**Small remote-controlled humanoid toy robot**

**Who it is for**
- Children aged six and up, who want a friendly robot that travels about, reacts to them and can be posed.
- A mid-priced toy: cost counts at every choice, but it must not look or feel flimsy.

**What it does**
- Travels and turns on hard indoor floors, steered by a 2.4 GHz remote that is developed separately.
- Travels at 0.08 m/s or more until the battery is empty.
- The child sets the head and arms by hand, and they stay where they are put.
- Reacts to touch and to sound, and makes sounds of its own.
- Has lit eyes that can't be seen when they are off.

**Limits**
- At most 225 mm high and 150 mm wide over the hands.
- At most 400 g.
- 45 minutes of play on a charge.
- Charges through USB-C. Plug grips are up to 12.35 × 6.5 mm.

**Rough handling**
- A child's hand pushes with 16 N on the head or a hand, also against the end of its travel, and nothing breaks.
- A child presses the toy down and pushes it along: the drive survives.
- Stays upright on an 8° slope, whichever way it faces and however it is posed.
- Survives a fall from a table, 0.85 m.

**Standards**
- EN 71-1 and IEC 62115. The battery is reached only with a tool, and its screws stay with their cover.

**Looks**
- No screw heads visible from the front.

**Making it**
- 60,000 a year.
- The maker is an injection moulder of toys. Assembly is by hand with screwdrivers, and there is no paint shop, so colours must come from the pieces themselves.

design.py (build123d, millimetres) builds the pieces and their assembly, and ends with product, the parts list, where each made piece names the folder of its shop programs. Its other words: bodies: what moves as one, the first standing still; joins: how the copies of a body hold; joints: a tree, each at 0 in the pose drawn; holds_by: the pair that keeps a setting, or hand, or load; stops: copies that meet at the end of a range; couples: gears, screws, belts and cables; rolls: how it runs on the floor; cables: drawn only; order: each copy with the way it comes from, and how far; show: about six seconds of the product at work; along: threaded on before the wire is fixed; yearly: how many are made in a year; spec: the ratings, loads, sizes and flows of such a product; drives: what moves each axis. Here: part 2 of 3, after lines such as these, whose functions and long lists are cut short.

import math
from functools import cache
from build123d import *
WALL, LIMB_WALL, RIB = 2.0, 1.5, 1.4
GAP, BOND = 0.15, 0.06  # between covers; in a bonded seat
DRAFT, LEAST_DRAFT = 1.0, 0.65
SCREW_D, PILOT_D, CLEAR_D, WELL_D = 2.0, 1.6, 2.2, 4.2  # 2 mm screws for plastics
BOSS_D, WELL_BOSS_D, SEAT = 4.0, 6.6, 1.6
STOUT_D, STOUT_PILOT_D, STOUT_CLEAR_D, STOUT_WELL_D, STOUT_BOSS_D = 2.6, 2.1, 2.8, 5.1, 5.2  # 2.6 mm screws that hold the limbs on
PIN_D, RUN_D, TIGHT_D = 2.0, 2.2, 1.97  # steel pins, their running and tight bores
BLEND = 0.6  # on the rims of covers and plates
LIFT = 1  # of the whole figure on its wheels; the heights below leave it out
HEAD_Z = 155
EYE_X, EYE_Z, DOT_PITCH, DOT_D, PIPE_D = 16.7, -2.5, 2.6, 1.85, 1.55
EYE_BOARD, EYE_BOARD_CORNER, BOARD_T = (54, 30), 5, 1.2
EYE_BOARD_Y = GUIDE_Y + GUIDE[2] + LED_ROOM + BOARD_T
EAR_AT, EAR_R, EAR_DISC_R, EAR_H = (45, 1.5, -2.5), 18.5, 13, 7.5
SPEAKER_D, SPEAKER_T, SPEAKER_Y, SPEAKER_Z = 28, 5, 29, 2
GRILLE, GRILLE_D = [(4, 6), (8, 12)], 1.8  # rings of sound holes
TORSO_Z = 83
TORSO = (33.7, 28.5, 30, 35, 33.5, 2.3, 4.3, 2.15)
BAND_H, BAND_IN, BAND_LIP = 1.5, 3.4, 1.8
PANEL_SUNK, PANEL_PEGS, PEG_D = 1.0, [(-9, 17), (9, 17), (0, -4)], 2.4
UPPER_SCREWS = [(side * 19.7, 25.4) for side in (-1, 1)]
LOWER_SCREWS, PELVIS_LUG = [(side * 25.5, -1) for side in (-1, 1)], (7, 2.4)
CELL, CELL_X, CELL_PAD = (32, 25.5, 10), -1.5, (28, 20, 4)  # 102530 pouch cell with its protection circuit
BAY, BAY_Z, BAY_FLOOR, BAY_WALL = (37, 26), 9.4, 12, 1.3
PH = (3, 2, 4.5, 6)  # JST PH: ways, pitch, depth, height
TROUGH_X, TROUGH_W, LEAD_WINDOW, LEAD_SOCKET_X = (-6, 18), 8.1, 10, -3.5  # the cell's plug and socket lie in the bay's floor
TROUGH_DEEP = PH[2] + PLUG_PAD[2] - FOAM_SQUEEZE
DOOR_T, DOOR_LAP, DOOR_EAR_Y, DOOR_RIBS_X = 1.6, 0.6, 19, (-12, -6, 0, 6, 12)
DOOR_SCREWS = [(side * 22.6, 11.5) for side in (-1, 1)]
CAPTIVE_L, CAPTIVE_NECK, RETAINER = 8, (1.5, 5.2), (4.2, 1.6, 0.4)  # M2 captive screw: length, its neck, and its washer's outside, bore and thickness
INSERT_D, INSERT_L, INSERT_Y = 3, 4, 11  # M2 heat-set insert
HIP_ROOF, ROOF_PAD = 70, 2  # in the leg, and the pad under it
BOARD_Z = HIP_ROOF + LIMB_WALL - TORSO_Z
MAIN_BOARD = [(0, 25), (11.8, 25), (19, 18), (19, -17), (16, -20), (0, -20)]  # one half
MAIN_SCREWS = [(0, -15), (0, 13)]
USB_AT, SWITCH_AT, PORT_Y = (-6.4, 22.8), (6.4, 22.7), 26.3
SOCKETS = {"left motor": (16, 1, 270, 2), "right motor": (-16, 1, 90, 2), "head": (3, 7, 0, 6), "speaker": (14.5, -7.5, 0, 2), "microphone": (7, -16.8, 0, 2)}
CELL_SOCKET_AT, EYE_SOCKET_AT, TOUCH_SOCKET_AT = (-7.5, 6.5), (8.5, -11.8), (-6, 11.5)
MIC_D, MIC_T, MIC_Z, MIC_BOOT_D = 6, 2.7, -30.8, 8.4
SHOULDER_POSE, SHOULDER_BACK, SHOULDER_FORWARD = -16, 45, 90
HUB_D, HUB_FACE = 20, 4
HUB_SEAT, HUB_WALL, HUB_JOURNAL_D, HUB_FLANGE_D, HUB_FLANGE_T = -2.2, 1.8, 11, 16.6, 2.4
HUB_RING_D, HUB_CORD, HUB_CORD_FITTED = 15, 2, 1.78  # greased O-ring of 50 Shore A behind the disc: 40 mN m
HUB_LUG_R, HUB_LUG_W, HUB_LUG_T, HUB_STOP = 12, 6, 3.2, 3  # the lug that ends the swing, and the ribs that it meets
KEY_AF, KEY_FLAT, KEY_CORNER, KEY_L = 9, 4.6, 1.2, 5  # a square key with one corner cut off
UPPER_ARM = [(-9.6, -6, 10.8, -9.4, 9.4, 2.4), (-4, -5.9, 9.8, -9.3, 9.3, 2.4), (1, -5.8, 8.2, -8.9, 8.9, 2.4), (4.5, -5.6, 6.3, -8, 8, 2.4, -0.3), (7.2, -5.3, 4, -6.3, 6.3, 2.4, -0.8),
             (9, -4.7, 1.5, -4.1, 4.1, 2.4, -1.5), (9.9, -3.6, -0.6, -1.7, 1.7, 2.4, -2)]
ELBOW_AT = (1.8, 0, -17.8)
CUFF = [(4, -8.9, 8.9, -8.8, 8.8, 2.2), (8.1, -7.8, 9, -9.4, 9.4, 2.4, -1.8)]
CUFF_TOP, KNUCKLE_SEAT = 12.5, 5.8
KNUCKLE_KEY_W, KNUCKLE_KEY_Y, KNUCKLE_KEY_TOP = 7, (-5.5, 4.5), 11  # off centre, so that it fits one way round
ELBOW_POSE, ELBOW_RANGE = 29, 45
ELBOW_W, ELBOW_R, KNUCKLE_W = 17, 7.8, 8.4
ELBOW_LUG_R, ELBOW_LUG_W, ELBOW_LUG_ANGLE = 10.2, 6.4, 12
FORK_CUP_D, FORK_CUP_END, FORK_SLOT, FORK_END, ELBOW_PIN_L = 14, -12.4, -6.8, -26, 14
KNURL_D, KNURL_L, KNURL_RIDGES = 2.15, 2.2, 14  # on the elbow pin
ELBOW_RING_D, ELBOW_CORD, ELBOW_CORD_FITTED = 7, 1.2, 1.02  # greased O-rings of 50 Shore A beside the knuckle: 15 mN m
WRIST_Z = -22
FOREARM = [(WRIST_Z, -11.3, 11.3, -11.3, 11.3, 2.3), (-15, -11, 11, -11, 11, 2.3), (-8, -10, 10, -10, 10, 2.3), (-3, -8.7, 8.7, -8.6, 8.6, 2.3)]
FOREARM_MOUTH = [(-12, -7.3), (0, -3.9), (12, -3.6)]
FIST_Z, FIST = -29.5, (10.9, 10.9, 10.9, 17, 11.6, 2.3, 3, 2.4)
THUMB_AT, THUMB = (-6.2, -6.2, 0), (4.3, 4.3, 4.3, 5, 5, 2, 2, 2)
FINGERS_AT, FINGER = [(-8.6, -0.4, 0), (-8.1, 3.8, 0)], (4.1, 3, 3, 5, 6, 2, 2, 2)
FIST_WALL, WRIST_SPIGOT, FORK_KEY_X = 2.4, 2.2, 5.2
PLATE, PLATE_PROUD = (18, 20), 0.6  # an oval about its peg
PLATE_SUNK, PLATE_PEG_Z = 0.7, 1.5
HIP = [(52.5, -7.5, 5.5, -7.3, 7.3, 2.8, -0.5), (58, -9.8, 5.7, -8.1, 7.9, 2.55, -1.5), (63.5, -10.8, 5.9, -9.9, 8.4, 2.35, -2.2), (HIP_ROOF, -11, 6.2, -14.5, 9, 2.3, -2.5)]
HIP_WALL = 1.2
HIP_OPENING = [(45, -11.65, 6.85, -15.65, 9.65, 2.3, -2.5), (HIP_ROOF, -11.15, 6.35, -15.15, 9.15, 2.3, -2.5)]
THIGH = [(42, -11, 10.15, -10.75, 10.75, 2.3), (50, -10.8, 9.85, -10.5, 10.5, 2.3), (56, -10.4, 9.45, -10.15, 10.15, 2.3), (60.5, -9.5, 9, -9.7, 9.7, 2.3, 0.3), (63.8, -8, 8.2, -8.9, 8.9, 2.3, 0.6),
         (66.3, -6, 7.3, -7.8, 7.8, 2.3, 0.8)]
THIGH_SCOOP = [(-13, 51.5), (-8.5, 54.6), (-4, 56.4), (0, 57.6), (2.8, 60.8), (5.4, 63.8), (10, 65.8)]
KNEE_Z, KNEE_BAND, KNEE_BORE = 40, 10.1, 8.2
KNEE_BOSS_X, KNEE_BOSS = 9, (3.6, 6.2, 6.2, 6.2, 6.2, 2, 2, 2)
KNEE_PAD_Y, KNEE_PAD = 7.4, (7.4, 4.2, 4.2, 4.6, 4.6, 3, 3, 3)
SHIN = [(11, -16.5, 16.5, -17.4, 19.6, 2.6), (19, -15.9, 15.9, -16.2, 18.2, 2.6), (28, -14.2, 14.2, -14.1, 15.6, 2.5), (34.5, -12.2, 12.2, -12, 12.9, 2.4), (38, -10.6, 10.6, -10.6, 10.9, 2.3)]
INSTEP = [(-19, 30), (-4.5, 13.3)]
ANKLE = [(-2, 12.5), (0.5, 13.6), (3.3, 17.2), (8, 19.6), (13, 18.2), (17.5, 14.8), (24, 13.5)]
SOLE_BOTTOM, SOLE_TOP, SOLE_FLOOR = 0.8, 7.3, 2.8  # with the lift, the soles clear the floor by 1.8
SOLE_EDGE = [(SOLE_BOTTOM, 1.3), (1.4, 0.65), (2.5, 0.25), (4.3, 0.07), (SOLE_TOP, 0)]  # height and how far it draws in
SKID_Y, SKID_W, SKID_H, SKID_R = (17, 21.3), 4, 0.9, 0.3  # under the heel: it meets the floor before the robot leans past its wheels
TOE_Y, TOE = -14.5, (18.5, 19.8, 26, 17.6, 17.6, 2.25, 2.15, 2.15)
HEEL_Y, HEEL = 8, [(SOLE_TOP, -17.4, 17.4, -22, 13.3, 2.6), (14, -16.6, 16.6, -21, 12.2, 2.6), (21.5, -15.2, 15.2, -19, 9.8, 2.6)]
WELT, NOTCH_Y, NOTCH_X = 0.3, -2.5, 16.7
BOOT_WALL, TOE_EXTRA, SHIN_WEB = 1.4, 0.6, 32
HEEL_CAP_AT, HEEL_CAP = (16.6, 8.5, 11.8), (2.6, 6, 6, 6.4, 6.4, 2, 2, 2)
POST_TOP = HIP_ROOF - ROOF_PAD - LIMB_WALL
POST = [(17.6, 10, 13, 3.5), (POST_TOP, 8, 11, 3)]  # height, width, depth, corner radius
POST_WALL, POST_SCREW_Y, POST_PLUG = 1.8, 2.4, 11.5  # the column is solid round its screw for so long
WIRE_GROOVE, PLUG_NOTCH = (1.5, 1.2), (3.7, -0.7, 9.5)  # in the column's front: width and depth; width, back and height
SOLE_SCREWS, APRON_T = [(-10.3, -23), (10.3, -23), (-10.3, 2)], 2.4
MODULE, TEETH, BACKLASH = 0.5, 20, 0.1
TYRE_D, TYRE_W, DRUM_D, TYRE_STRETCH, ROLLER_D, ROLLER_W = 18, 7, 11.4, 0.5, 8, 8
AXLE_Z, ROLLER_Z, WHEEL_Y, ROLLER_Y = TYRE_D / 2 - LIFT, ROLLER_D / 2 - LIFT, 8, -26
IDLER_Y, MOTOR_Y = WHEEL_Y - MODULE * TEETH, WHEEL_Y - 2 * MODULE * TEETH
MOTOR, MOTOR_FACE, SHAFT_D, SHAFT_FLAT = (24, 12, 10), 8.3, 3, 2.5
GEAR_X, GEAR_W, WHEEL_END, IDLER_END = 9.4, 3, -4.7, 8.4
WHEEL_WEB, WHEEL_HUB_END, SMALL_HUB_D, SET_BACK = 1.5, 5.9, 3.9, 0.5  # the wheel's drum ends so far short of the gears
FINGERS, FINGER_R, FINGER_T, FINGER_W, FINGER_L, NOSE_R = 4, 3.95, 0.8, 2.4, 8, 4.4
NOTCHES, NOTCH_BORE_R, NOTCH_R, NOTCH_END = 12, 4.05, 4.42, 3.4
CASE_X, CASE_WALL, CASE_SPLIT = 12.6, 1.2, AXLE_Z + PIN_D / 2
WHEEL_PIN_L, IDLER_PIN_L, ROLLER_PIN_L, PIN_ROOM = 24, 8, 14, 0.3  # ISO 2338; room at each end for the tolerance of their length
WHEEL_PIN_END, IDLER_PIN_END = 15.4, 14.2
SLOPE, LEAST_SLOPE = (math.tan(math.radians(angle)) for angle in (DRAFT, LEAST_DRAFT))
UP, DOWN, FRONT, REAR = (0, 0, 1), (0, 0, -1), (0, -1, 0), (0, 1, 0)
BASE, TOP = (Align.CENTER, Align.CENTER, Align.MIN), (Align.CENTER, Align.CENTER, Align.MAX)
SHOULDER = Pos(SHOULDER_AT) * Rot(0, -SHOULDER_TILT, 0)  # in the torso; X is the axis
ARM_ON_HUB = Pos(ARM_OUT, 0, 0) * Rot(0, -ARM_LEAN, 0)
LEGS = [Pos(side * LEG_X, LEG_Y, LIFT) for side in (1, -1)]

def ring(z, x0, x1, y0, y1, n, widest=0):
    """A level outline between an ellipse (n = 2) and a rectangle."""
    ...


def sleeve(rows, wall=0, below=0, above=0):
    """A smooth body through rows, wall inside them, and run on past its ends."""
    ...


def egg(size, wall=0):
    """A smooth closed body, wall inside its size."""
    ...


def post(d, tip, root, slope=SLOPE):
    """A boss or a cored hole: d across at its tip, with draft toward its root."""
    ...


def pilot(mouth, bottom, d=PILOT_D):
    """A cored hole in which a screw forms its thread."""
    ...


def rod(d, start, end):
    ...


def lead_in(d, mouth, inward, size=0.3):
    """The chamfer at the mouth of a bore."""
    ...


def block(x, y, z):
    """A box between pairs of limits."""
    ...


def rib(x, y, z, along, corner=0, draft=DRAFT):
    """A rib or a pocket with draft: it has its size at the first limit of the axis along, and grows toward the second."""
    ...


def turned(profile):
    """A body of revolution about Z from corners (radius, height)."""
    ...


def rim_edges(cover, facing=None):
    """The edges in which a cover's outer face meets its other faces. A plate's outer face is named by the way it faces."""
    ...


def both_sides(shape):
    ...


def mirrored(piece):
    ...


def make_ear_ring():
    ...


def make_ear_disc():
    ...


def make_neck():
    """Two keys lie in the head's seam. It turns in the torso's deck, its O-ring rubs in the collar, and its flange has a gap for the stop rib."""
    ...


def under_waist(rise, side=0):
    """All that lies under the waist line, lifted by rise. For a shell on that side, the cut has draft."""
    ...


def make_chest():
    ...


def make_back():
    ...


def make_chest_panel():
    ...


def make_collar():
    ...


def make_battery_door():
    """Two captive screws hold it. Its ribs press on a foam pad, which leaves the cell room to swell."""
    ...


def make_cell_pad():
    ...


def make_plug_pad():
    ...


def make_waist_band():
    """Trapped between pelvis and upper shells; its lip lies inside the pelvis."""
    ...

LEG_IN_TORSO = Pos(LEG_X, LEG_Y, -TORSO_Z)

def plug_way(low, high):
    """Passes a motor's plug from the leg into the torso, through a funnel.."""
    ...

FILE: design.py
def make_pelvis():
    """A bowl with a cup for each hip, posts for the main board, the microphone's seat, and two lugs under the torso's screws."""
    with BuildPart() as inside:
        add(both_sides(LEG_IN_TORSO * sleeve(HIP_OPENING, -LIMB_WALL, above=LIMB_WALL)))
        add([post(BOSS_D + 0.4, (x, y, BOARD_Z), (x, y, -35)) for x, y in MAIN_SCREWS])
        add(post(MIC_BOOT_D + 2.6, (0, 0, MIC_Z + 3), (0, 0, -35)))
        add(egg(TORSO, WALL / 2), mode=Mode.INTERSECT)
    with BuildPart() as part:
        add(egg(TORSO))
        add(egg(TORSO, WALL), mode=Mode.SUBTRACT)
        add(under_waist(-BAND_H / 2 - 0.02), mode=Mode.INTERSECT)
        add(inside.part)
        pad = sleeve(HIP, HIP_WALL + GAP, above=0.3).split(Plane.XY.offset(HIP_ROOF - ROOF_PAD))  # stiffens the roof and locates the hip
        add(both_sides(LEG_IN_TORSO * sleeve(HIP_OPENING).cut(pad)), mode=Mode.SUBTRACT)
        for x, z in LOWER_SCREWS:
            width, thick = PELVIS_LUG
            add(rib((x - width / 2, x + width / 2), (-thick / 2 + 0.08, thick / 2 - 0.08), (z + width / 2, BOARD_Z - 0.5), "Z"))
            add(rod(CLEAR_D, (x, -3, z), (x, 3, z)), mode=Mode.SUBTRACT)
        for hole in (post(STOUT_CLEAR_D - 0.05, (0, POST_SCREW_Y, POST_TOP + 1), (0, POST_SCREW_Y, HIP_ROOF + 3)), plug_way(HIP_ROOF - ROOF_PAD, HIP_ROOF + 2)):
            add(both_sides(LEG_IN_TORSO * hole), mode=Mode.SUBTRACT)
        add([pilot((x, y, BOARD_Z), (x, y, BOARD_Z - 9)) for x, y in MAIN_SCREWS], mode=Mode.SUBTRACT)
        add([rod(MIC_BOOT_D - 0.4, (0, 0, MIC_Z), (0, 0, -20)), rod(GRILLE_D, (0, 0, -40), (0, 0, -20))], mode=Mode.SUBTRACT)
        add(lead_in(MIC_BOOT_D - 0.4, (0, 0, MIC_Z + 3), DOWN), mode=Mode.SUBTRACT)
    return part.part


def make_microphone_boot():
    with BuildPart() as part:
        with BuildSketch(Plane.XZ):
            Polygon((1.5, 0), (MIC_BOOT_D / 2 - 0.3, 0), (MIC_BOOT_D / 2, 0.3), (MIC_BOOT_D / 2, 1 + MIC_T), (MIC_D / 2 + 0.15, 1 + MIC_T), (MIC_D / 2 - 0.16, 0.7 + MIC_T), (MIC_D / 2 - 0.16, 1), (1.5, 1), align=None)
        revolve(axis=Axis.Z)
    return part.part


MAIN_OUTLINE = [*((-x, y) for x, y in MAIN_BOARD[1:-1]), *MAIN_BOARD[-2:0:-1]]


def make_main_board():
    with BuildPart() as part:
        with BuildSketch():
            Polygon(*MAIN_OUTLINE, align=None)
            with Locations(*MAIN_SCREWS):
                Circle(CLEAR_D / 2, mode=Mode.SUBTRACT)
        extrude(amount=BOARD_T)
    return part.part


# ---------------------------------------------------------------- Arm
HUB_DISC = HUB_SEAT + HUB_CORD_FITTED
HUB_THRUST = HUB_SEAT - HUB_WALL - 0.05  # the flange's face
CHEEK_X = KNUCKLE_W / 2 + GAP - FORK_SLOT * SLOPE  # inside of the fork's cheeks, at the pin
HUB_IN_ARM = ARM_ON_HUB.inverse() * Rot(0, 90, 0)  # Z is the shoulder's axis, and X points down the arm


def arm_key(plane, grow):
    """The key of the upper arm, which fits its hub one way only.."""
    with BuildPart() as part:
        with BuildSketch(plane) as outline:
            Rectangle(KEY_AF + 2 * grow, KEY_AF + 2 * grow, rotation=45)
            with Locations((KEY_FLAT + grow, 0)):
                Rectangle(5, 20, align=(Align.MIN, Align.CENTER), mode=Mode.SUBTRACT)
            fillet(outline.vertices(), KEY_CORNER)
        extrude(amount=-KEY_L - 0.5, taper=LEAST_DRAFT)
    return part.solid()


def make_shoulder_hub():
    """The black disc. The torso's wall runs between its spigot and a full flange, which take the arm's tilt; an O-ring round the spigot gives friction, and a lug ends the swing."""
    r, journal, flange, spigot = HUB_D / 2, HUB_JOURNAL_D / 2, HUB_FLANGE_D / 2, HUB_RING_D / 2
    seat, end, land, well = HUB_FACE - KEY_L - SEAT, HUB_THRUST - HUB_FLANGE_T, HUB_SEAT + 0.03, STOUT_WELL_D / 2
    with BuildPart() as part:
        with BuildSketch(Plane.XZ):
            Polygon((STOUT_CLEAR_D / 2, seat), (well, seat), (well + 0.1, end), (flange, end), (flange, HUB_THRUST - 0.4), (flange - 0.7, HUB_THRUST), (journal, HUB_THRUST),
                    (journal, land), (spigot - 0.3, land), (spigot, land + 0.2), (spigot, HUB_DISC), (r, HUB_DISC), (r - 0.08, HUB_FACE - 0.6), (r - 0.6, HUB_FACE),
                    (r - 1.5, HUB_FACE), (r - 1.6, HUB_DISC + 1.6), (spigot - 0.1, HUB_DISC + 1.6), (spigot - 0.2, HUB_FACE), (STOUT_CLEAR_D / 2, HUB_FACE), align=None)
        revolve(axis=Axis.Z)
        with BuildSketch(Plane.XY.offset(HUB_THRUST - 0.1)):  # lug
            Rectangle(HUB_LUG_R, HUB_LUG_W, align=(Align.MIN, Align.CENTER))
            Circle(HUB_LUG_R, mode=Mode.INTERSECT)
            Circle(journal - 1, mode=Mode.SUBTRACT)
        extrude(amount=0.1 - HUB_LUG_T)
        add(arm_key(Plane.XY.offset(HUB_FACE + 0.5), 0.08), mode=Mode.SUBTRACT)
    return part.part


def inboard(depth):
    """All that lies on the torso's side of the arm's flat, depth under it."""
    return HUB_IN_ARM * block((-25, 25), (-25, 25), (-15, HUB_FACE + 0.05 + depth))


def make_upper_arm():
    boss_x, boss_end = ELBOW_AT[0], ELBOW_AT[2] + CUFF_TOP
    with BuildPart() as room:
        add(sleeve(UPPER_ARM[:5], 1.7, below=0.5))
        add(inboard(LIMB_WALL), mode=Mode.SUBTRACT)
        add(post(STOUT_BOSS_D, (boss_x, 0, boss_end), (boss_x, 0, 10), LEAST_SLOPE), mode=Mode.SUBTRACT)
        add(rib((-6, boss_x), (-1.7, 1.7), (boss_end + 0.5, 10), "Z"), mode=Mode.SUBTRACT)  # backs the key, and takes the tip of its screw
    with BuildPart() as part:
        add(sleeve(UPPER_ARM))
        add(inboard(0), mode=Mode.SUBTRACT)
        add(room.part, mode=Mode.SUBTRACT)
        add(arm_key(Plane(HUB_IN_ARM).offset(HUB_FACE + 0.5), 0))
        chamfer(part.faces().sort_by_distance((HUB_IN_ARM * Pos(0, 0, HUB_FACE - KEY_L - 1)).position)[0].edges(), 0.3)
        add(HUB_IN_ARM * rod(STOUT_PILOT_D, (0, 0, -3), (0, 0, HUB_FACE + 2)), mode=Mode.SUBTRACT)
        add(pilot((boss_x, 0, boss_end), (boss_x, 0, 6), STOUT_PILOT_D), mode=Mode.SUBTRACT)
    return part.part


@cache
def elbow_ball(grow=0):
    """The elbow's outside, a body of revolution about X."""
    a, r, n = ELBOW_W / 2 + grow, ELBOW_R + grow, 2.4
    turns = [math.radians(15 * k) for k in range(13)]
    reach = [(abs(math.cos(t)) ** n + abs(math.sin(t)) ** n) ** (-1 / n) for t in turns]
    with BuildPart() as part:
        with BuildSketch(Plane.XZ):
            with BuildLine():
                Spline(*((a * s * math.cos(t), r * s * round(math.sin(t), 9)) for t, s in zip(turns, reach)), tangents=[(0, 1), (0, -1)])
                Line((-a, 0), (a, 0))
            make_face()
        revolve(axis=Axis.X)
    return part.solid()


@cache
def make_cuff_left():
    """The lower band of the upper arm. It is clamped between arm and knuckle, and keys one to the other."""
    wide, (front, back) = KNUCKLE_KEY_W / 2 + 0.04, KNUCKLE_KEY_Y
    with BuildPart() as spigot:
        add(sleeve([(CUFF[1][0] - 1 + ELBOW_AT[2], *UPPER_ARM[0][1:]), (CUFF_TOP + ELBOW_AT[2], UPPER_ARM[0][1], 10, -9.3, 9.3, 2.4)], 1.85))
        add(inboard(LIMB_WALL + 0.1), mode=Mode.SUBTRACT)
    with BuildPart() as part:
        add(sleeve(CUFF))
        fillet(part.edges().sort_by(Axis.Z)[0], BLEND)
        add(Pos(ELBOW_AT).inverse() * spigot.solid())
        add(elbow_ball(0.2), mode=Mode.SUBTRACT)
        add(rib((-wide, wide), (front - 0.08, back + 0.08), (KNUCKLE_KEY_TOP, 4), "Z", draft=LEAST_DRAFT), mode=Mode.SUBTRACT)
        add(rod(STOUT_CLEAR_D, (0, 0, 5), (0, 0, 15)), mode=Mode.SUBTRACT)
    return part.part


def make_cuff_right():
    return mirrored(make_cuff_left())


def make_elbow_knuckle():
    """The middle of the elbow, fast on the upper arm. An O-ring on each side rubs on the fork; its lug ends the swing."""
    with BuildPart() as part:
        add(elbow_ball(-0.15))
        add(block((-KNUCKLE_W / 2, KNUCKLE_W / 2), (-10, 10), (-10, 10)), mode=Mode.INTERSECT)
        with BuildSketch(Plane.YZ) as key:
            with Locations((sum(KNUCKLE_KEY_Y) / 2, KNUCKLE_KEY_TOP)):
                Rectangle(KNUCKLE_KEY_Y[1] - KNUCKLE_KEY_Y[0], KNUCKLE_KEY_TOP - 3, align=(Align.CENTER, Align.MAX))
            chamfer(key.vertices().group_by(Axis.Y)[-1], 0.4)
        extrude(amount=KNUCKLE_KEY_W / 2, both=True, taper=LEAST_DRAFT)
        with BuildSketch(Plane.YZ):  # lug, whose flanks meet the fork's notch flat
            half, end = (ELBOW_LUG_R * part_of(math.radians(ELBOW_LUG_ANGLE / 2)) for part_of in (math.sin, math.cos))
            root = half + 4 * math.tan(math.radians(ELBOW_RANGE / 2))
            Polygon((-half, -end), (half, -end), (root, 4 - end), (-root, 4 - end), align=None, rotation=-ELBOW_RANGE / 2)
        extrude(amount=ELBOW_LUG_W / 2, both=True, taper=LEAST_DRAFT)
        for side in (-1, 1):  # grooves for the rings
            with BuildSketch(Plane.YZ.offset(side * (CHEEK_X - ELBOW_CORD_FITTED))):
                Circle(ELBOW_RING_D / 2 + ELBOW_CORD + 0.4)
                Circle(ELBOW_RING_D / 2, mode=Mode.SUBTRACT)
            extrude(amount=side * ELBOW_CORD, mode=Mode.SUBTRACT)
        add([post(STOUT_WELL_D, (0, 0, KNUCKLE_SEAT), (0, 0, -12), LEAST_SLOPE), post(STOUT_CLEAR_D - 0.05, (0, 0, 12), (0, 0, 0), LEAST_SLOPE)], mode=Mode.SUBTRACT)
        add(rod(RUN_D, (-10, 0, 0), (10, 0, 0)), mode=Mode.SUBTRACT)
    return part.part


def make_elbow_fork():
    """Two domed cheeks on a cup, whose stem reaches down to the fist."""
    slot, notch = KNUCKLE_W / 2 + GAP, ELBOW_LUG_W / 2 + 0.3
    swing = ELBOW_LUG_R * math.sin(math.radians((ELBOW_RANGE + ELBOW_LUG_ANGLE) / 2))
    with BuildPart() as part:
        add(post(FORK_CUP_D - 0.2, (0, 0, FORK_CUP_END), (0, 0, -2)))
        add(both_sides(rib((FORK_KEY_X - 0.3, 9), (-0.92, 0.92), (-4, FORK_CUP_END - 1), "Z")), mode=Mode.SUBTRACT)  # for the forearm's keys
        add(elbow_ball())
        add(post(WELL_BOSS_D - 0.2, (0, 0, FORK_END), (0, 0, -10)))
        add(rib((-slot, slot), (-12, 12), (FORK_SLOT, 10), "Z"), mode=Mode.SUBTRACT)
        add(elbow_ball(0.1) & block((-slot + 0.01, slot - 0.01), (-10, 10), (-10, -6)), mode=Mode.SUBTRACT)
        add(rib((-notch, notch), (-swing, swing), (-ELBOW_LUG_R - 0.4, 0), "Z", draft=LEAST_DRAFT), mode=Mode.SUBTRACT)
        with BuildSketch(Plane.XZ):  # the cheeks' tips are ramps for the rings
            Polygon((-slot, 4), (slot, 4), (slot + 1.2, 8.5), (-slot - 1.2, 8.5), align=None)
        extrude(amount=10, both=True, mode=Mode.SUBTRACT)
        add([post(WELL_D - 0.1, (0, 0, FORK_END + SEAT), (0, 0, -8)), rod(CLEAR_D, (0, 0, FORK_END), (0, 0, -8))], mode=Mode.SUBTRACT)
        add(rod(TIGHT_D, (-10, 0, 0), (ELBOW_PIN_L / 2, 0, 0)), mode=Mode.SUBTRACT)  # blind in the outer cheek
        add(lead_in(TIGHT_D, (-ELBOW_W / 2, 0, 0), (1, 0, 0)), mode=Mode.SUBTRACT)
    return part.part


def forearm_mouth(rise=0):
    """What is cut from the forearm's top: it dips in front, for the bend."""
    points = [(y, z + rise) for y, z in FOREARM_MOUTH]
    with BuildPart() as part:
        with BuildSketch(Plane.YZ):
            with BuildLine():
                Spline(*points)
                Polyline(points[-1], (12, 0), (-12, 0), points[0])
            make_face()
        extrude(amount=15, both=True)
    return part.solid()


def make_forearm():
    with BuildPart() as room:
        add(sleeve(FOREARM, LIMB_WALL, 0.3, 0.3))
        add(rib((-0.7, 0.7), (8.5, 12), (WRIST_Z + 0.4, -4), "Z"), mode=Mode.SUBTRACT)  # key for the fist
        add(both_sides(rib((FORK_KEY_X, 12), (-0.7, 0.7), (-15, -3), "Z")), mode=Mode.SUBTRACT)  # keys for the fork, so that a twisted fist can't undo its screw
    with BuildPart() as part:
        add(sleeve(FOREARM))
        add([room.solid(), forearm_mouth()], mode=Mode.SUBTRACT)
        fillet(rim_edges(part), BLEND)
        add(elbow_ball(0.04), mode=Mode.SUBTRACT)
    return part.part


def plate_prism(grow=0):
    with BuildPart() as part:
        with BuildSketch(Plane.YZ.offset(2)):
            with Locations((0, PLATE_PEG_Z)):
                Ellipse(PLATE[0] / 2 + grow, PLATE[1] / 2 + grow)
        extrude(amount=15)
    return part.solid()


@cache
def make_fist_left():
    wrist = WRIST_Z - FIST_Z
    with BuildPart() as room:
        add(egg(FIST, FIST_WALL))
        split(bisect_by=Plane.XY, keep=Keep.BOTTOM)
        add(Solid.make_loft([ring(z, -r, r, -r, r, FIST[5]) for z, r in ((0, FIST[0] - FIST_WALL + 0.03), (12, FIST[0] - FIST_WALL + 0.25))]))
        add(post(BOSS_D, (0, 0, FORK_END - FIST_Z), (0, 0, -12)), mode=Mode.SUBTRACT)
    with BuildPart() as part:
        add(egg(FIST))
        split(bisect_by=Plane.XY.offset(wrist - 0.02), keep=Keep.BOTTOM)
        add(Pos(THUMB_AT) * egg(THUMB))
        for place in FINGERS_AT:
            add(Pos(place) * egg(FINGER))
        add(plate_prism(0.1).cut(egg(FIST, PLATE_SUNK)), mode=Mode.SUBTRACT)
        r = FOREARM[0][2] - LIMB_WALL - 0.12
        add(Solid.make_loft([ring(wrist - 0.02 + z, -s, s, -s, s, FIST[5]) for z, s in ((0, r + 0.05), (WRIST_SPIGOT, r - 0.03))]))
        add(room.part, mode=Mode.SUBTRACT)
        add(block((-0.8, 0.8), (7, 12), (wrist + 0.2, 15)), mode=Mode.SUBTRACT)
        add(pilot((0, 0, FORK_END - FIST_Z), (0, 0, -6)), mode=Mode.SUBTRACT)
        add(rod(PEG_D + 0.1, (6, 0, PLATE_PEG_Z), (12, 0, PLATE_PEG_Z)), mode=Mode.SUBTRACT)
    return part.part


def make_fist_right():
    return mirrored(make_fist_left())


def make_hand_plate():
    with BuildPart() as part:
        add(egg(FIST, -PLATE_PROUD))
        add(plate_prism(), mode=Mode.INTERSECT)
        add(egg(FIST, PLATE_SUNK - BOND), mode=Mode.SUBTRACT)
        split(bisect_by=Plane.XY.offset(WRIST_Z - FIST_Z - GAP), keep=Keep.BOTTOM)
        fillet(rim_edges(part, (1, 0, 0)), BLEND)
        add(rod(PEG_D, (8.3, 0, PLATE_PEG_Z), (FIST[0], 0, PLATE_PEG_Z)))
    return part.part


# ---------------------------------------------------------------- Leg
def leg_post(wall=0, below=0, above=0):
    """The frame's column, on which the leg's covers are stacked."""
    with BuildPart() as part:
        for (z, width, depth, corner), past in zip(POST, (-below, above)):
            with BuildSketch(Plane.XY.offset(z + past)):
                RectangleRounded(width - 2 * wall, depth - 2 * wall, corner - wall)
        loft(ruled=True)
    return part.solid()


@cache
def make_hip_left():
    """The black ball of the hip: a socket for the leg's column, clamped under the pelvis's roof. Its rim takes the leg's bending."""
    cap, wide, deep = HIP_ROOF - ROOF_PAD, POST[1][1] / 2 + RIB, POST[1][2] / 2 + RIB
    with BuildPart() as room:
        add(sleeve(HIP, HIP_WALL, above=0.3))
        split(bisect_by=Plane.XY.offset(HIP[0][0] + 3))
        add([rib((-wide, 10), (-deep, 12), (cap, HIP[0][0]), "Z"), rib((-wide - 0.5, 9), (-13, 0), (cap - 5, HIP[0][0]), "Z")], mode=Mode.SUBTRACT)
    with BuildPart() as part:
        add(sleeve(HIP))
        add(room.part, mode=Mode.SUBTRACT)
        add([leg_post(-0.08), plug_way(POST_TOP, HIP_ROOF), rod(STOUT_CLEAR_D, (0, POST_SCREW_Y, POST_TOP - 1), (0, POST_SCREW_Y, HIP_ROOF))], mode=Mode.SUBTRACT)
    return part.part


def make_hip_right():
    return mirrored(make_hip_left())


def knee_domes(grow=0):
    """Bosses at the sides, pads in front and behind."""
    return [*(Pos(side * KNEE_BOSS_X, 0, KNEE_Z) * egg(KNEE_BOSS, -grow) for side in (-1, 1)), *(Pos(0, side * KNEE_PAD_Y, KNEE_Z) * egg(KNEE_PAD, -grow) for side in (-1, 1))]


def thigh_scoop(rise=0):
    points = [(x, z + rise) for x, z in THIGH_SCOOP]
    with BuildPart() as part:
        with BuildSketch(Plane.XZ):
            with BuildLine():
                Spline(*points)
                Polyline(points[-1], (points[-1][0], 75), (points[0][0], 75), points[0])
            make_face()
        extrude(amount=15, both=True)
    return part.solid()


def make_thigh():
    with BuildPart() as part:
        add(sleeve(THIGH))
        add(sleeve(THIGH, LIMB_WALL, 0.3, 0.1), mode=Mode.SUBTRACT)
        add(thigh_scoop(), mode=Mode.SUBTRACT)
        fillet(rim_edges(part).sort_by(Axis.Z)[1:], BLEND)
        add(knee_domes(0.08), mode=Mode.SUBTRACT)
    return part.part


def make_knee():
    with BuildPart() as part:
        add(Solid.extrude(Face(ring(SHIN[-1][0] + 0.03, -KNEE_BAND, KNEE_BAND, -KNEE_BAND, KNEE_BAND, 2.3)), (0, 0, THIGH[0][0] - SHIN[-1][0] - 0.06)))
        for dome in knee_domes():
            add(dome)
        for way in (-1, 1):  # hollow from both ends, with a web that fits the column
            rings = [ring(KNEE_Z + way * z, -r, r, -r, r, 2.3) for z, r in ((RIB / 2, KNEE_BORE), (8, KNEE_BORE + 0.12))]
            add(Solid.make_loft(rings), mode=Mode.SUBTRACT)
        add(leg_post(-0.08), mode=Mode.SUBTRACT)
    return part.part


def under_ankle(rise=0):
    """All that lies under the scalloped seam between shin and boot."""
    start, foot = ((y, z + rise) for y, z in INSTEP)
    points = [(y, z + rise) for y, z in ANKLE]
    with BuildPart() as part:
        with BuildSketch(Plane.YZ):
            with BuildLine():
                Line(start, foot)
                Spline(foot, *points)
                Polyline(points[-1], (50, points[-1][1]), (50, -10), (-60, -10), (-60, start[1]), start)
            make_face()
        extrude(amount=45, both=True)
    return part.solid()


def make_shin():
    with BuildPart() as room:
        add(sleeve(SHIN, WALL, 0.3, 0.3))
        split(bisect_by=Plane.XY.offset(SHIN_WEB), keep=Keep.BOTTOM)
    with BuildPart() as part:
        add(sleeve(SHIN))
        fillet(part.edges().sort_by(Axis.Z)[-1], BLEND)
        add(room.part, mode=Mode.SUBTRACT)
        add(under_ankle(0.05), mode=Mode.SUBTRACT)
        add(Solid.make_loft([ring(z, -r, r, -r, r, 2.3) for z, r in ((SHIN_WEB + WALL, 9.3), (KNEE_Z, 9.4))]), mode=Mode.SUBTRACT)
        add(knee_domes(0.08), mode=Mode.SUBTRACT)
        add(leg_post(-0.1), mode=Mode.SUBTRACT)
    return part.part


def boot_body(wall=0):
    """The toe's dome and the heel, which meet in a crease at the notch."""
    step = NOTCH_Y - wall / 2
    heavier = TOE_EXTRA * wall / BOOT_WALL  # the front and top take the knocks
    toe = (Pos(0, TOE_Y, SOLE_TOP) * egg((TOE[0], TOE[1] - heavier, TOE[2], TOE[3] - heavier, *TOE[4:]), wall)).split(Plane.XZ.offset(-step), Keep.TOP)
    heel = (Pos(0, HEEL_Y, 0) * sleeve(HEEL, wall, 1, 0.3 * bool(wall))).split(Plane.XZ.offset(-step), Keep.BOTTOM)
    return toe.fuse(heel)


def peg_notch():
    """Takes the heel cap's peg.."""
    _, y, z = HEEL_CAP_AT
    r = PEG_D / 2 + 0.08
    return rib((12, 20), (y - r, y + r), (z + r, 0), "Z")


@cache
def make_boot_left():
    with BuildPart() as room:
        add(boot_body(BOOT_WALL))
        add([post(BOSS_D, (x, y, CASE_SPLIT + APRON_T), (x, y, 26)) for x, y in SOLE_SCREWS[:2]], mode=Mode.SUBTRACT)
    with BuildPart() as part:
        add(boot_body())
        split(bisect_by=Plane.XY.offset(SOLE_TOP))
        add(room.part, mode=Mode.SUBTRACT)
        add(under_ankle(), mode=Mode.INTERSECT)
        add([pilot((x, y, CASE_SPLIT + APRON_T), (x, y, 18.2)) for x, y in SOLE_SCREWS[:2]], mode=Mode.SUBTRACT)
        add(peg_notch(), mode=Mode.SUBTRACT)
    return part.part


def make_boot_right():
    return mirrored(make_boot_left())


@cache
def make_heel_cap_left():
    x, y, z = HEEL_CAP_AT
    with BuildPart() as part:
        add(Pos(HEEL_CAP_AT) * Rot(0, -5, 0) * egg(HEEL_CAP))
        split(bisect_by=Plane.XY.offset(SOLE_TOP + 0.05))
        add(Pos(0, HEEL_Y, 0) * sleeve(HEEL, -BOND, 0.5), mode=Mode.SUBTRACT)
        add(rod(PEG_D, (x - 1.4, y, z), (x + 1.2, y, z)))
    return part.part


def make_heel_cap_right():
    return mirrored(make_heel_cap_left())


def sole_body(edge):
    """The outline of toe and heel, lofted through (height, how far it draws in)."""
    wires = []
    for z, inset in edge:
        lobes = []
        for middle, way, half, length, n in ((TOE_Y, -1, TOE[0], TOE[1], TOE[5]), (HEEL_Y, 1, HEEL[0][2], HEEL[0][4], HEEL[0][5])):
            points = [(inset - NOTCH_X, NOTCH_Y, z)]
            for k in range(-7, 8):
                s, c = math.sin(math.radians(15 * k)), math.cos(math.radians(15 * k))
                r = (abs(s) ** n + abs(c) ** n) ** (-1 / n)
                points.append((r * s * (half + WELT - inset), middle + way * r * c * (length + WELT - inset), z))
            lobes.append(Edge.make_spline([*points, (NOTCH_X - inset, NOTCH_Y, z)][::way], parameters=[-1.6, *range(15), 15.6]))
        wires.append(Wire(lobes))
    return Solid.make_loft(wires)


def axle_slot(x0, x1, y, z):
    """An open seat for a pin, with a lead-in."""
    r = PIN_D / 2 + 0.03
    with BuildPart() as part:
        with BuildSketch(Plane.YZ.offset(x0)):
            with Locations((y, z + 0.03)):
                Circle(r)
                Polygon((-r, 0), (r, 0), (r, 0.7), (r + 0.4, 1.1), (-r - 0.4, 1.1), (-r, 0.7), align=None)
        extrude(amount=x1 - x0)
    return part.solid()


def heel_skid():
    """A wedge that rises toward the wheel, so that it rides over edges.."""
    (front, back), low = SKID_Y, SOLE_BOTTOM - SKID_H
    with BuildPart() as part:
        with BuildSketch(Plane.YZ) as side:
            Polygon((front, SOLE_FLOOR), (front, SOLE_BOTTOM + 0.1), (back - 1, low), (back, low), (back + SLOPE * (SOLE_FLOOR - low), SOLE_FLOOR), align=None)
            fillet(side.vertices().group_by(Axis.Y)[0], SKID_R)
        extrude(amount=SKID_W, both=True)
        add(rib((-SKID_W / 2, SKID_W / 2), (front - 1, back + 1), (low - 0.1, SOLE_FLOOR + 0.1), "Z"), mode=Mode.INTERSECT)
    return part.solid()

def make_sole():
    """Sole and lower gear case in one: seats for motor and axles, three screw wells, and a skid under the heel."""
    low, motor_low = SOLE_BOTTOM + 1, AXLE_Z - MOTOR[2] / 2
    front, back = MOTOR_Y - MOTOR[1] / 2 - 0.06, MOTOR_Y + MOTOR[1] / 2 + 0.06
    wheel_pin, idler_pin, roller_pin = WHEEL_PIN_END - WHEEL_PIN_L - PIN_ROOM, IDLER_PIN_END - IDLER_PIN_L - PIN_ROOM, ROLLER_PIN_L / 2 + PIN_ROOM  # where their seats end
    with BuildPart() as part:
        add(sole_body(SOLE_EDGE))
        add(heel_skid())
        add(sole_body([(SOLE_FLOOR, 2), (SOLE_TOP + 1, 1.7)]), mode=Mode.SUBTRACT)
        add(rib((3, CASE_X), (MOTOR_Y - 3.5, WHEEL_Y + 4), (AXLE_Z - DRUM_D / 2 - 0.3, SOLE_TOP), "Z"), mode=Mode.SUBTRACT)  # trough under the gears
        for y, way, wall in ((TOE_Y - TOE[1], 1, BOOT_WALL + TOE_EXTRA), (HEEL_Y + HEEL[0][4], -1, BOOT_WALL)):  # ribs that centre the boot
            add(rib((-0.6, 0.6), (y + way * (wall + 0.35), y + way * 3.7), (SOLE_TOP + 1.2, low), "Z"))
            add(rib((-0.6, 0.6), (y + way * 1, y + way * 2.7), (SOLE_TOP - 0.5, low), "Z"))
        add(rib((CASE_X + 0.08, IDLER_PIN_END + 0.15), (IDLER_Y - 2.2, WHEEL_Y), (CASE_SPLIT, low), "Z"))  # axle seats
        add(rib((CASE_X + 0.08, WHEEL_PIN_END + 0.1), (WHEEL_Y - 2.6, WHEEL_Y + 2.6), (CASE_SPLIT, low), "Z"))
        add(rib((CASE_X + 1, 16.5), (WHEEL_Y - 2.4, WHEEL_Y + 2.4), (SOLE_TOP - 0.5, low + 0.5), "Z"))
        add(rib((wheel_pin - 1.1, WHEEL_END - 0.3), (WHEEL_Y - 2.2, WHEEL_Y + 2.2), (CASE_SPLIT, low), "Z"))
        add(rib((idler_pin - 1.1, IDLER_END - 0.3), (IDLER_Y - 2.5, IDLER_Y + 2.5), (CASE_SPLIT, low), "Z"))
        add(both_sides(rib((ROLLER_W / 2 + 0.3, roller_pin + 1.1), (ROLLER_Y - 2.6, ROLLER_Y + 2.6), (ROLLER_Z + PIN_D / 2, low), "Z")))
        for x in (-11, 2):  # motor cradles and end stops
            add(rib((x, x + 1.2), (front - 2.5, back + 1.2), (AXLE_Z, low), "Z"))
        add(rib((MOTOR_FACE + 0.08, GEAR_X - 0.12), (front, back - 2), (5.5, low), "Z"))
        add(rib((MOTOR_FACE - MOTOR[0] - 1.8, MOTOR_FACE - MOTOR[0] - 0.1), (MOTOR_Y - 3, MOTOR_Y + 3), (5.5, SOLE_FLOOR - 0.1), "Z"))
        add(rib((MOTOR_FACE - MOTOR[0] + 1, MOTOR_FACE - 1), (front, back), (motor_low, 12), "Z"), mode=Mode.SUBTRACT)
        for x, y in SOLE_SCREWS:
            add(post(WELL_BOSS_D, (x, y, CASE_SPLIT), (x, y, low)))
            add([post(WELL_D, (x, y, CASE_SPLIT - SEAT), (x, y, 0)), rod(CLEAR_D, (x, y, 0), (x, y, 10))], mode=Mode.SUBTRACT)
        add(axle_slot(wheel_pin, WHEEL_PIN_END + PIN_ROOM, WHEEL_Y, AXLE_Z), mode=Mode.SUBTRACT)
        add(axle_slot(idler_pin, IDLER_PIN_END + PIN_ROOM, IDLER_Y, AXLE_Z), mode=Mode.SUBTRACT)
        add(axle_slot(-roller_pin, roller_pin, ROLLER_Y, ROLLER_Z), mode=Mode.SUBTRACT)
        with BuildSketch():  # openings for tyre and roller
            with Locations((0, WHEEL_Y)):
                RectangleRounded(TYRE_W + 2.7, TYRE_D - 2.4, 0.5)
            with Locations((0, ROLLER_Y)):
                RectangleRounded(ROLLER_W + 0.4, ROLLER_D + 0.6, 0.5)
        extrude(amount=3, mode=Mode.SUBTRACT)
    return part.part


HOOD_Y = (MOTOR_Y - MOTOR[1] / 2 - 1.7, WHEEL_Y + 2.5)


def hood(wall, y):
    """The upper gear case, in section: it clears tyre and gears, and stands on the axle seats."""
    left, right, roof = WHEEL_END - 0.3 - CASE_WALL + wall, CASE_X + CASE_WALL - wall, POST[0][0] + CASE_WALL - wall
    low = CASE_SPLIT - bool(wall)
    with BuildPart() as part:
        with BuildSketch(Plane.XZ.offset(1 - y[0])):
            Polygon((left - 0.15, low), (right + 0.09, low), (right, 14.8 - wall / 2), (7 - wall / 3, roof), (left, roof), align=None)
        extrude(amount=y[0] - y[1] - 2)
        add(rib((-20, 20), y, (roof, low), "Z"), mode=Mode.INTERSECT)
    return part.solid()


def motor_way():
    """The notch in the gear case through which the motor passes."""
    return rib((-8, -4), (MOTOR_Y - MOTOR[1] / 2 - 0.1, MOTOR_Y + MOTOR[1] / 2 + 0.1), (AXLE_Z + MOTOR[2] / 2, 5), "Z")


def wire_groove():
    """Open along the column's front: the motor's wires are pressed in from the side, and their plug stands in the notch at its top.."""
    (low, _, foot, _), (high, _, top, _) = POST
    wide, deep = WIRE_GROOVE
    with BuildPart() as part:
        for z, depth in ((low + CASE_WALL, foot), (high, top)):
            with BuildSketch(Plane.XY.offset(z)):
                with Locations((0, deep - depth / 2)):
                    Rectangle(wide + 2 * LEAST_SLOPE * (z - low), 4, align=(Align.CENTER, Align.MAX))
        loft(ruled=True)
        wide, back, deep = PLUG_NOTCH
        add(rib((-wide / 2, wide / 2), (-8, back), (high - deep, high), "Z"))
    return part.solid()


def post_bore(wall=POST_WALL):
    """The hollow of the column, behind the groove and under the screw.."""
    return (leg_post(wall, 1) & Pos(0, WIRE_GROOVE[1], 0) * leg_post(wall - 0.4, 2)).split(Plane.XY.offset(POST_TOP - POST_PLUG + POST_WALL - wall), Keep.BOTTOM)


def make_leg_frame():
    """Upper gear case and the hollow column that carries the pelvis and leads the motor's wires up.."""
    motor_top = AXLE_Z + MOTOR[2] / 2
    with BuildPart() as part:
        add(hood(0, HOOD_Y))
        add(hood(CASE_WALL, (HOOD_Y[0] + CASE_WALL, 20)), mode=Mode.SUBTRACT)
        add(leg_post())
        chamfer(part.edges().group_by(Axis.Z)[-1], 0.4)
        add([post_bore(), wire_groove()], mode=Mode.SUBTRACT)
        add(rib((IDLER_PIN_END - IDLER_PIN_L + 0.3, IDLER_END - 0.4), (IDLER_Y - 2.2, IDLER_Y + 2.2), (CASE_SPLIT, POST[0][0] + 0.4), "Z"))  # holds the idler's pin
        add(rib((2, 3.2), (HOOD_Y[0] + 0.6, MOTOR_Y + 5), (motor_top, POST[0][0] + 0.4), "Z"))  # presses the motor down
        add(motor_way(), mode=Mode.SUBTRACT)
        with BuildSketch(Plane.XY.offset(CASE_SPLIT)):  # apron under the boot's bosses
            x, y = SOLE_SCREWS[1]
            with Locations((0, y - 2.5)):
                RectangleRounded(2 * x + 5, HOOD_Y[0] + 1 - y + 2.5, 1.5, align=(Align.CENTER, Align.MIN))
            with Locations((0, (ROLLER_Y - 1.7 + HOOD_Y[0] + 1) / 2)):
                Rectangle(ROLLER_PIN_L + 0.2, HOOD_Y[0] + 1 - ROLLER_Y + 1.7)
            with Locations(*SOLE_SCREWS[:2]):
                Circle(CLEAR_D / 2, mode=Mode.SUBTRACT)
        extrude(amount=APRON_T)
        add(both_sides(rib((ROLLER_W / 2 + 0.4, ROLLER_PIN_L / 2 - 0.2), (ROLLER_Y - 1.5, ROLLER_Y + 1.5), (ROLLER_Z + PIN_D / 2, CASE_SPLIT + 0.2), "Z")))
        x, y = SOLE_SCREWS[2]
        add(post(BOSS_D + 0.2, (x, y, 18), (x, y, CASE_SPLIT)))
        add(rib((x + 1, WHEEL_END - 1), (y - 0.9, y + 0.9), (17.4, CASE_SPLIT), "Z"))
        add(pilot((x, y, CASE_SPLIT), (x, y, 19)), mode=Mode.SUBTRACT)
        add(pilot((0, POST_SCREW_Y, POST_TOP), (0, POST_SCREW_Y, POST_TOP - POST_PLUG - 0.5), STOUT_PILOT_D), mode=Mode.SUBTRACT)
    return part.part


# ---------------------------------------------------------------- Drive. These pieces lie along Z, which becomes the leg's X.
@cache
def spur_gear(turn=0):
    """Involute teeth, 20 degrees, with one tooth toward +Y before the turn."""
    pitch = MODULE * TEETH / 2
    base, tip, root = pitch * math.cos(math.radians(20)), pitch + MODULE, pitch - 1.25 * MODULE
    involute = lambda r: math.tan(math.acos(base / r)) - math.acos(base / r)
    half = lambda r: (math.pi * MODULE - BACKLASH) / 4 / pitch + involute(pitch) - involute(max(r, base))
    at = lambda r, angle: (r * math.sin(angle), r * math.cos(angle))
    step = 2 * math.pi / TEETH
    with BuildPart() as part:
        with BuildSketch(Plane.XY.offset(GEAR_X)):
            with BuildLine():
                for k in range(TEETH):
                    middle = (k + turn) * step
                    for way in (-1, 1):
                        Line(at(root, middle + way * half(root)), at(base, middle + way * half(base)))
                        ThreePointArc(*(at(r, middle + way * half(r)) for r in (base, pitch + 0.05, tip)))
                    Line(at(tip, middle - half(tip)), at(tip, middle + half(tip)))
                    Line(at(root, middle + half(root)), at(root, middle + step - half(root)))
            make_face()
        extrude(amount=GEAR_W)
    return part.solid()


def d_shaft(d, z0, z1):
    """The N20's shaft, with its flat."""
    return rod(d, (0, 0, z0), (0, 0, z1)).cut(block((-5, SHAFT_D / 2 - SHAFT_FLAT), (-5, 5), (z0 - 1, z1 + 1)))


def make_pinion():
    with BuildPart() as part:
        add(spur_gear())
        add(d_shaft(SHAFT_D - 0.06, 0, 20), mode=Mode.SUBTRACT)
        add(lead_in(SHAFT_D - 0.06, (0, 0, GEAR_X), UP), mode=Mode.SUBTRACT)
    return part.part


def make_idler():
    with BuildPart() as part:
        add(spur_gear(0.5))
        add(post(4.6, (0, 0, IDLER_END - 0.15), (0, 0, GEAR_X)))
        add(rod(RUN_D, (0, 0, 0), (0, 0, 20)), mode=Mode.SUBTRACT)
        add(lead_in(RUN_D, (0, 0, IDLER_END - 0.15), UP), mode=Mode.SUBTRACT)
    return part.part


def make_clutch_gear():
    """It turns the wheel by the noses of four springy fingers, which slip when the toy is pushed."""
    with BuildPart() as part:
        add(spur_gear())
        add([post(SMALL_HUB_D - 0.1, (0, 0, WHEEL_HUB_END + 0.1), (0, 0, GEAR_X), LEAST_SLOPE), post(SMALL_HUB_D, (0, 0, CASE_X - 0.1), (0, 0, GEAR_X + 1))])
        with BuildSketch(Plane.XY.offset(GEAR_X)):
            with PolarLocations(0, FINGERS):
                Rectangle(FINGER_R + 1, FINGER_W, align=(Align.MIN, Align.CENTER))
            Circle(FINGER_R, mode=Mode.INTERSECT)
            with PolarLocations(NOSE_R - 0.7, FINGERS):
                RegularPolygon(0.7, 4)
            Circle(FINGER_R - FINGER_T, mode=Mode.SUBTRACT)
        extrude(amount=-FINGER_L, taper=0.5)
        add([rod(RUN_D, (0, 0, 0), (0, 0, 20)), lead_in(RUN_D, (0, 0, WHEEL_HUB_END + 0.1), UP, 0.2)], mode=Mode.SUBTRACT)
    return part.part


def make_wheel():
    """A drum with notches for the clutch; the tyre goes on over the barb, up to the flange."""
    r, bore, hub, floor, mouth = DRUM_D / 2, RUN_D / 2, SMALL_HUB_D / 2, WHEEL_END + WHEEL_WEB, GEAR_X - SET_BACK
    with BuildPart() as part:
        with BuildSketch(Plane.XZ):
            Polygon((bore + 0.3, WHEEL_END), (r + 0.8, WHEEL_END), (r + 0.8, WHEEL_END + 0.6), (r + 0.75, -TYRE_W / 2), (r, -TYRE_W / 2), (r, TYRE_W / 2), (r + 0.4, TYRE_W / 2),
                    (r + 0.4, TYRE_W / 2 + 0.4), (r - 0.06, TYRE_W / 2 + 1.1), (r - 0.12, mouth), (NOTCH_R + 0.2, mouth), (NOTCH_R + 0.1, NOTCH_END + 0.5), (NOTCH_BORE_R, NOTCH_END),
                    (NOTCH_BORE_R - 0.07, floor), (hub + 0.15, floor), (hub, WHEEL_HUB_END), (bore + 0.04, WHEEL_HUB_END), (bore, 2.6), (bore, -1.4), (bore + 0.04, WHEEL_END + 0.3), align=None)
        revolve(axis=Axis.Z)
        with BuildSketch(Plane.XY.offset(NOTCH_END + 0.5)):
            with PolarLocations(NOTCH_R - 0.7, NOTCHES):
                RegularPolygon(0.7, 4)
        extrude(amount=GEAR_X - FINGER_L - NOTCH_END - 1, mode=Mode.SUBTRACT)
    return part.part


def make_tyre():
    with BuildPart() as part:
        Cylinder(TYRE_D / 2, TYRE_W)
        fillet(part.edges().filter_by(GeomType.CIRCLE), 1)
        Cylinder((DRUM_D - TYRE_STRETCH) / 2, TYRE_W, mode=Mode.SUBTRACT)  # stretched on
    return part.part


def make_roller():
    r, half = ROLLER_D / 2, ROLLER_W / 2
    with BuildPart() as part:
        with BuildSketch(Plane.XZ):
            Polygon((RUN_D / 2, 0.3 - half), (RUN_D / 2 + 0.3, -half), (r - 0.5, -half), (r - 0.06, 0.5 - half), (r, 0), (r - 0.06, half - 0.5), (r - 0.5, half), (RUN_D / 2, half), align=None)
        revolve(axis=Axis.Z)
    return part.part


# ---------------------------------------------------------------- Bought parts
def make_screw(length, d=SCREW_D):
    head, high = 0.95 * d, 0.83 * d
    with BuildPart() as part:
        with BuildSketch(Plane.XZ):
            Polygon((0, -length), (0.1 * d, -length), (d / 2, 0.8 * d - length), (d / 2, 0), (head, 0), (head, 0.48 * d), (0.65 * d, high), (0, high), align=None)
        revolve(axis=Axis.Z)
        with BuildSketch(Plane.XY.offset(high)):  # cross recess
            Rectangle(d, d / 4)
            Rectangle(d / 4, d)
        extrude(amount=-0.45 * d, mode=Mode.SUBTRACT)
    return part.part


def make_door_screw():
    """Threaded at its tip only: it slides in the door by its neck, and the washer stops at the thread."""
    r, (neck_d, neck_l) = SCREW_D / 2, CAPTIVE_NECK
    with BuildPart() as part:
        add(make_screw(CAPTIVE_L))
        split(bisect_by=Plane.XY)
        add(turned([(0, -CAPTIVE_L), (r - 0.25, -CAPTIVE_L), (r, 0.25 - CAPTIVE_L), (r, -neck_l), (neck_d / 2, -neck_l), (neck_d / 2, 0), (0, 0)]))
    return part.part


def make_bush(outside, bore, length):
    with BuildPart() as part:
        with BuildSketch():
            Circle(outside / 2)
            Circle(bore / 2, mode=Mode.SUBTRACT)
        extrude(amount=-length)
    return part.part


def make_pin(length):
    with BuildPart() as part:
        Cylinder(PIN_D / 2, length, align=BASE)
        chamfer(part.edges().filter_by(GeomType.CIRCLE), 0.2)
    return part.part


def make_elbow_pin():
    """Its straight knurl bites into the inner cheek of the fork."""
    with BuildPart() as part:
        add(make_pin(ELBOW_PIN_L))
        with BuildSketch(Plane.XY.offset(0.3)):
            with PolarLocations(KNURL_D / 2 - 0.2, KNURL_RIDGES):
                RegularPolygon(0.2, 4)
        extrude(amount=KNURL_L)
    return part.part


def make_o_ring(bore, cord):
    with BuildPart() as part:
        Torus((bore + cord) / 2, cord / 2)
    return part.part


def make_gearmotor():
    length, wide, high = MOTOR
    with BuildPart() as part:
        Box(high, wide, 9, align=TOP)
        with BuildSketch(Plane.XY.offset(-9)):
            Circle(wide / 2)
            Rectangle(high, wide, mode=Mode.INTERSECT)
        extrude(amount=9 - length)
        with BuildSketch(Plane.XZ):  # the end cap's edges are broken
            with Locations(*((side * high / 2, -length) for side in (-1, 1))):
                RegularPolygon(1, 4)
        extrude(amount=wide, both=True, mode=Mode.SUBTRACT)
        Cylinder(2, 0.7, align=BASE)
        with Locations(*((0, y, -length) for y in (-4, 4))):  # solder tags
            Box(1.5, 0.4, 0.8, align=TOP)
        with Locations((0, 0, -3)):
            Cylinder(SHAFT_D / 2 + 0.03, 4, align=BASE, mode=Mode.SUBTRACT)
    return part.part


def make_motor_shaft():
    with BuildPart() as part:
        add(rod(SHAFT_D, (0, 0, -2.95), (0, 0, 1)))
        add(d_shaft(SHAFT_D, 1, GEAR_X + GEAR_W - MOTOR_FACE))
    return part.part


def make_cell():
    with BuildPart() as part:
        Box(*CELL, align=BASE)
        fillet(part.edges().filter_by(Axis.X), 1.5)
    return part.part


def make_speaker():
    with BuildPart() as part:
        add(turned([(0, 1), (6, 1.6), (SPEAKER_D / 2 - 1.5, 0.3), (SPEAKER_D / 2 - 1.5, 0), (SPEAKER_D / 2, 0), (SPEAKER_D / 2, 2.2), (8, 3), (8, SPEAKER_T), (0, SPEAKER_T)]))
    return part.part


def make_microphone():
    with BuildPart() as part:
        Cylinder(MIC_D / 2, MIC_T, align=BASE)
    return part.part


def make_socket(ways, pitch=1, depth=2.9, high=4.25):
    """JST SH top-entry header, or PH at a pitch of 2; its slot keys the plug."""
    with BuildPart() as part:
        Box((ways - 1) * pitch + 3 + 0.9 * (pitch > 1), depth, high, align=BASE)
        with Locations((0, 0.2, 1.2)):
            Box((ways - 1) * pitch + 2, depth - 1.1, high, align=BASE, mode=Mode.SUBTRACT)
    return part.part


def make_plug(ways, pitch=1, depth=2.9, high=4.25):
    with BuildPart() as part:
        with Locations((0, 0.2, 1.2)):
            Box((ways - 1) * pitch + 2.04, depth - 1.1, high - 1.2, align=BASE)
        with Locations((0, 0.2, high)):
            Box((ways - 1) * pitch + 3, depth - 1, 1.8, align=BASE)
    return part.part


def make_usb_socket():
    with BuildPart() as part:
        with BuildSketch(Plane.XZ):
            with Locations((0, 1.6)):
                RectangleRounded(8.94, 3.2, 1.2)
        extrude(amount=3.4, both=True)
        with BuildSketch(Plane.XZ.offset(-3.4)):  # USB-C mouth and tongue
            with Locations((0, 1.6)):
                RectangleRounded(8.34, 2.56, 1.1)
                Rectangle(6.7, 0.7, mode=Mode.SUBTRACT)
        extrude(amount=6.2, mode=Mode.SUBTRACT)
    return part.part


def make_slide_switch():
    with BuildPart() as part:
        Box(8.6, 4.4, 4.4, align=BASE)
        with Locations((-1, 4.2, 2.2)):
            Box(2, 4, 2)
    return part.part


# ---------------------------------------------------------------- Where things stand
TURN_ROUND = Rot(0, 0, 180)
TO_X, TO_REAR, TO_FRONT, TO_FLOOR = Rot(0, 90, 0), Rot(-90, 0, 0), Rot(90, 0, 0), Rot(180, 0, 0)  # turn a piece's Z that way
IN_HEAD, IN_TORSO = Pos(0, 0, LIFT + HEAD_Z), Pos(0, 0, LIFT + TORSO_Z)
OUTWARD = [Location(), TURN_ROUND]  # left, right: pieces that are alike in front and behind serve both sides
SIDES = (1, -1)
EARS = [IN_HEAD * Pos(side * EAR_AT[0], *EAR_AT[1:]) * Rot(0, side * 90, 0) for side in SIDES]
HUBS = [IN_TORSO * out * SHOULDER * Rot(-side * SHOULDER_POSE, 0, 0) for side, out in zip(SIDES, OUTWARD)]
ARMS = [hub * ARM_ON_HUB for hub in HUBS]
ELBOWS = [arm * Pos(ELBOW_AT) * out for arm, out in zip(ARMS, OUTWARD)]  # -Y is the front again
FOREARMS = [elbow * Rot(-ELBOW_POSE, 0, 0) for elbow in ELBOWS]
FISTS = [forearm * Pos(0, 0, FIST_Z) for forearm in FOREARMS]
MOTORS, IDLERS, WHEELS = ([leg * Pos(0, y, AXLE_Z) * TO_X for leg in LEGS] for y in (MOTOR_Y, IDLER_Y, WHEEL_Y))
ROLLERS = [leg * Pos(0, ROLLER_Y, ROLLER_Z) * TO_X for leg in LEGS]
MAIN_BOARD_AT = IN_TORSO * Pos(0, 0, BOARD_Z)
ON_MAIN_BOARD = MAIN_BOARD_AT * Pos(0, 0, BOARD_T)
EYE_BOARD_AT = IN_HEAD * Pos(0, EYE_BOARD_Y, EYE_Z) * TO_FRONT
SOCKET_AT = {name: ON_MAIN_BOARD * Pos(x, y) * Rot(0, 0, turn) for name, (x, y, turn, ways) in SOCKETS.items()}
SMALL_SOCKETS = [SOCKET_AT[name] for name, (*_, ways) in SOCKETS.items() if ways == 2] + [EYE_BOARD_AT * Pos(TOUCH_SOCKET_AT) * TO_FLOOR]
WIDE_SOCKETS = [SOCKET_AT["head"], EYE_BOARD_AT * Pos(EYE_SOCKET_AT) * TO_FLOOR]
CELL_SOCKETS = [ON_MAIN_BOARD * Pos(CELL_SOCKET_AT), IN_TORSO * Pos(LEAD_SOCKET_X, BAY_FLOOR - TROUGH_DEEP + PH[2] / 2, BAY_Z) * TO_X * TURN_ROUND]  # on the board, and on its lead

if __name__ == "__main__":
    ear_ring, ear_disc, hub, upper_arm = make_ear_ring(), make_ear_disc(), make_shoulder_hub(), make_upper_arm()
    knuckle, fork, forearm, hand_plate = make_elbow_knuckle(), make_elbow_fork(), make_forearm(), make_hand_plate()
    thigh, knee, shin, sole, leg_frame = make_thigh(), make_knee(), make_shin(), make_sole(), make_leg_frame()
    pinion, idler, clutch_gear, wheel, tyre, roller = make_pinion(), make_idler(), make_clutch_gear(), make_wheel(), make_tyre(), make_roller()
    gearmotor, motor_shaft = make_gearmotor(), make_motor_shaft()
    screw_6, screw_8, screw_10, screw_14 = make_screw(6), make_screw(8), make_screw(10), make_screw(14)
    stout_8, stout_16 = make_screw(8, STOUT_D), make_screw(16, STOUT_D)
    assembly = Compound(children=[
        IN_TORSO * make_pelvis(),  # Pelvis-1
        IN_TORSO * make_waist_band(),  # Waist band-1
        IN_TORSO * make_chest(),  # Chest-1
        IN_TORSO * make_chest_panel(),  # Chest panel-1
        IN_TORSO * make_back(),  # Back-1
        IN_TORSO * make_collar(),  # Collar-1
        IN_TORSO * make_battery_door(),  # Battery door-1
        IN_TORSO * Pos(0, BAY_FLOOR + CELL[2], BAY_Z) * TO_REAR * make_cell_pad(),  # Cell pad-1
        IN_TORSO * Pos(LEAD_SOCKET_X + PH[3] / 2, BAY_FLOOR, BAY_Z) * TO_FRONT * make_plug_pad(),  # Plug pad-1
        IN_TORSO * Pos(CELL_X, BAY_FLOOR, BAY_Z) * TO_REAR * make_cell(),  # Cell-1
        IN_TORSO * Pos(0, 0, MIC_Z) * make_microphone_boot(),  # Microphone boot-1
        IN_TORSO * Pos(0, 0, MIC_Z + 1) * make_microphone(),  # Microphone-1
        MAIN_BOARD_AT * make_main_board(),  # Main board-1
        ON_MAIN_BOARD * Pos(USB_AT) * make_usb_socket(),  # USB socket-1
        ON_MAIN_BOARD * Pos(SWITCH_AT) * make_slide_switch(),  # Power switch-1
        *[place * make_socket(*PH) for place in CELL_SOCKETS],  # Cell socket
        *[place * make_plug(*PH) for place in CELL_SOCKETS],  # Cell plug
        *[place * make_socket(2) for place in SMALL_SOCKETS],  # Small socket
        *[place * make_plug(2) for place in SMALL_SOCKETS],  # Small plug
        *[place * make_socket(6) for place in WIDE_SOCKETS],  # Wide socket
        *[place * make_plug(6) for place in WIDE_SOCKETS],  # Wide plug
        *[MAIN_BOARD_AT * Pos(x, y, BOARD_T) * screw_6 for x, y in MAIN_SCREWS],  # Board screw
        *[IN_TORSO * Pos(x, DOOR_EAR_Y + SEAT, z) * TO_REAR * make_door_screw() for x, z in DOOR_SCREWS],  # Door screw
        *[IN_TORSO * Pos(x, DOOR_EAR_Y, z) * TO_REAR * make_bush(*RETAINER) for x, z in DOOR_SCREWS],  # Door washer
        *[IN_TORSO * Pos(x, INSERT_Y, z) * TO_FRONT * make_bush(INSERT_D, SCREW_D, INSERT_L) for x, z in DOOR_SCREWS],  # Door insert
        *[IN_TORSO * Pos(x, SEAT, z) * TO_REAR * screw_14 for x, z in UPPER_SCREWS],  # Torso screw
        *[IN_TORSO * Pos(x, PELVIS_LUG[1] / 2 + SEAT, z) * TO_REAR * screw_14 for x, z in LOWER_SCREWS],  # Torso screw

        IN_TORSO * make_neck(),  # Neck-1
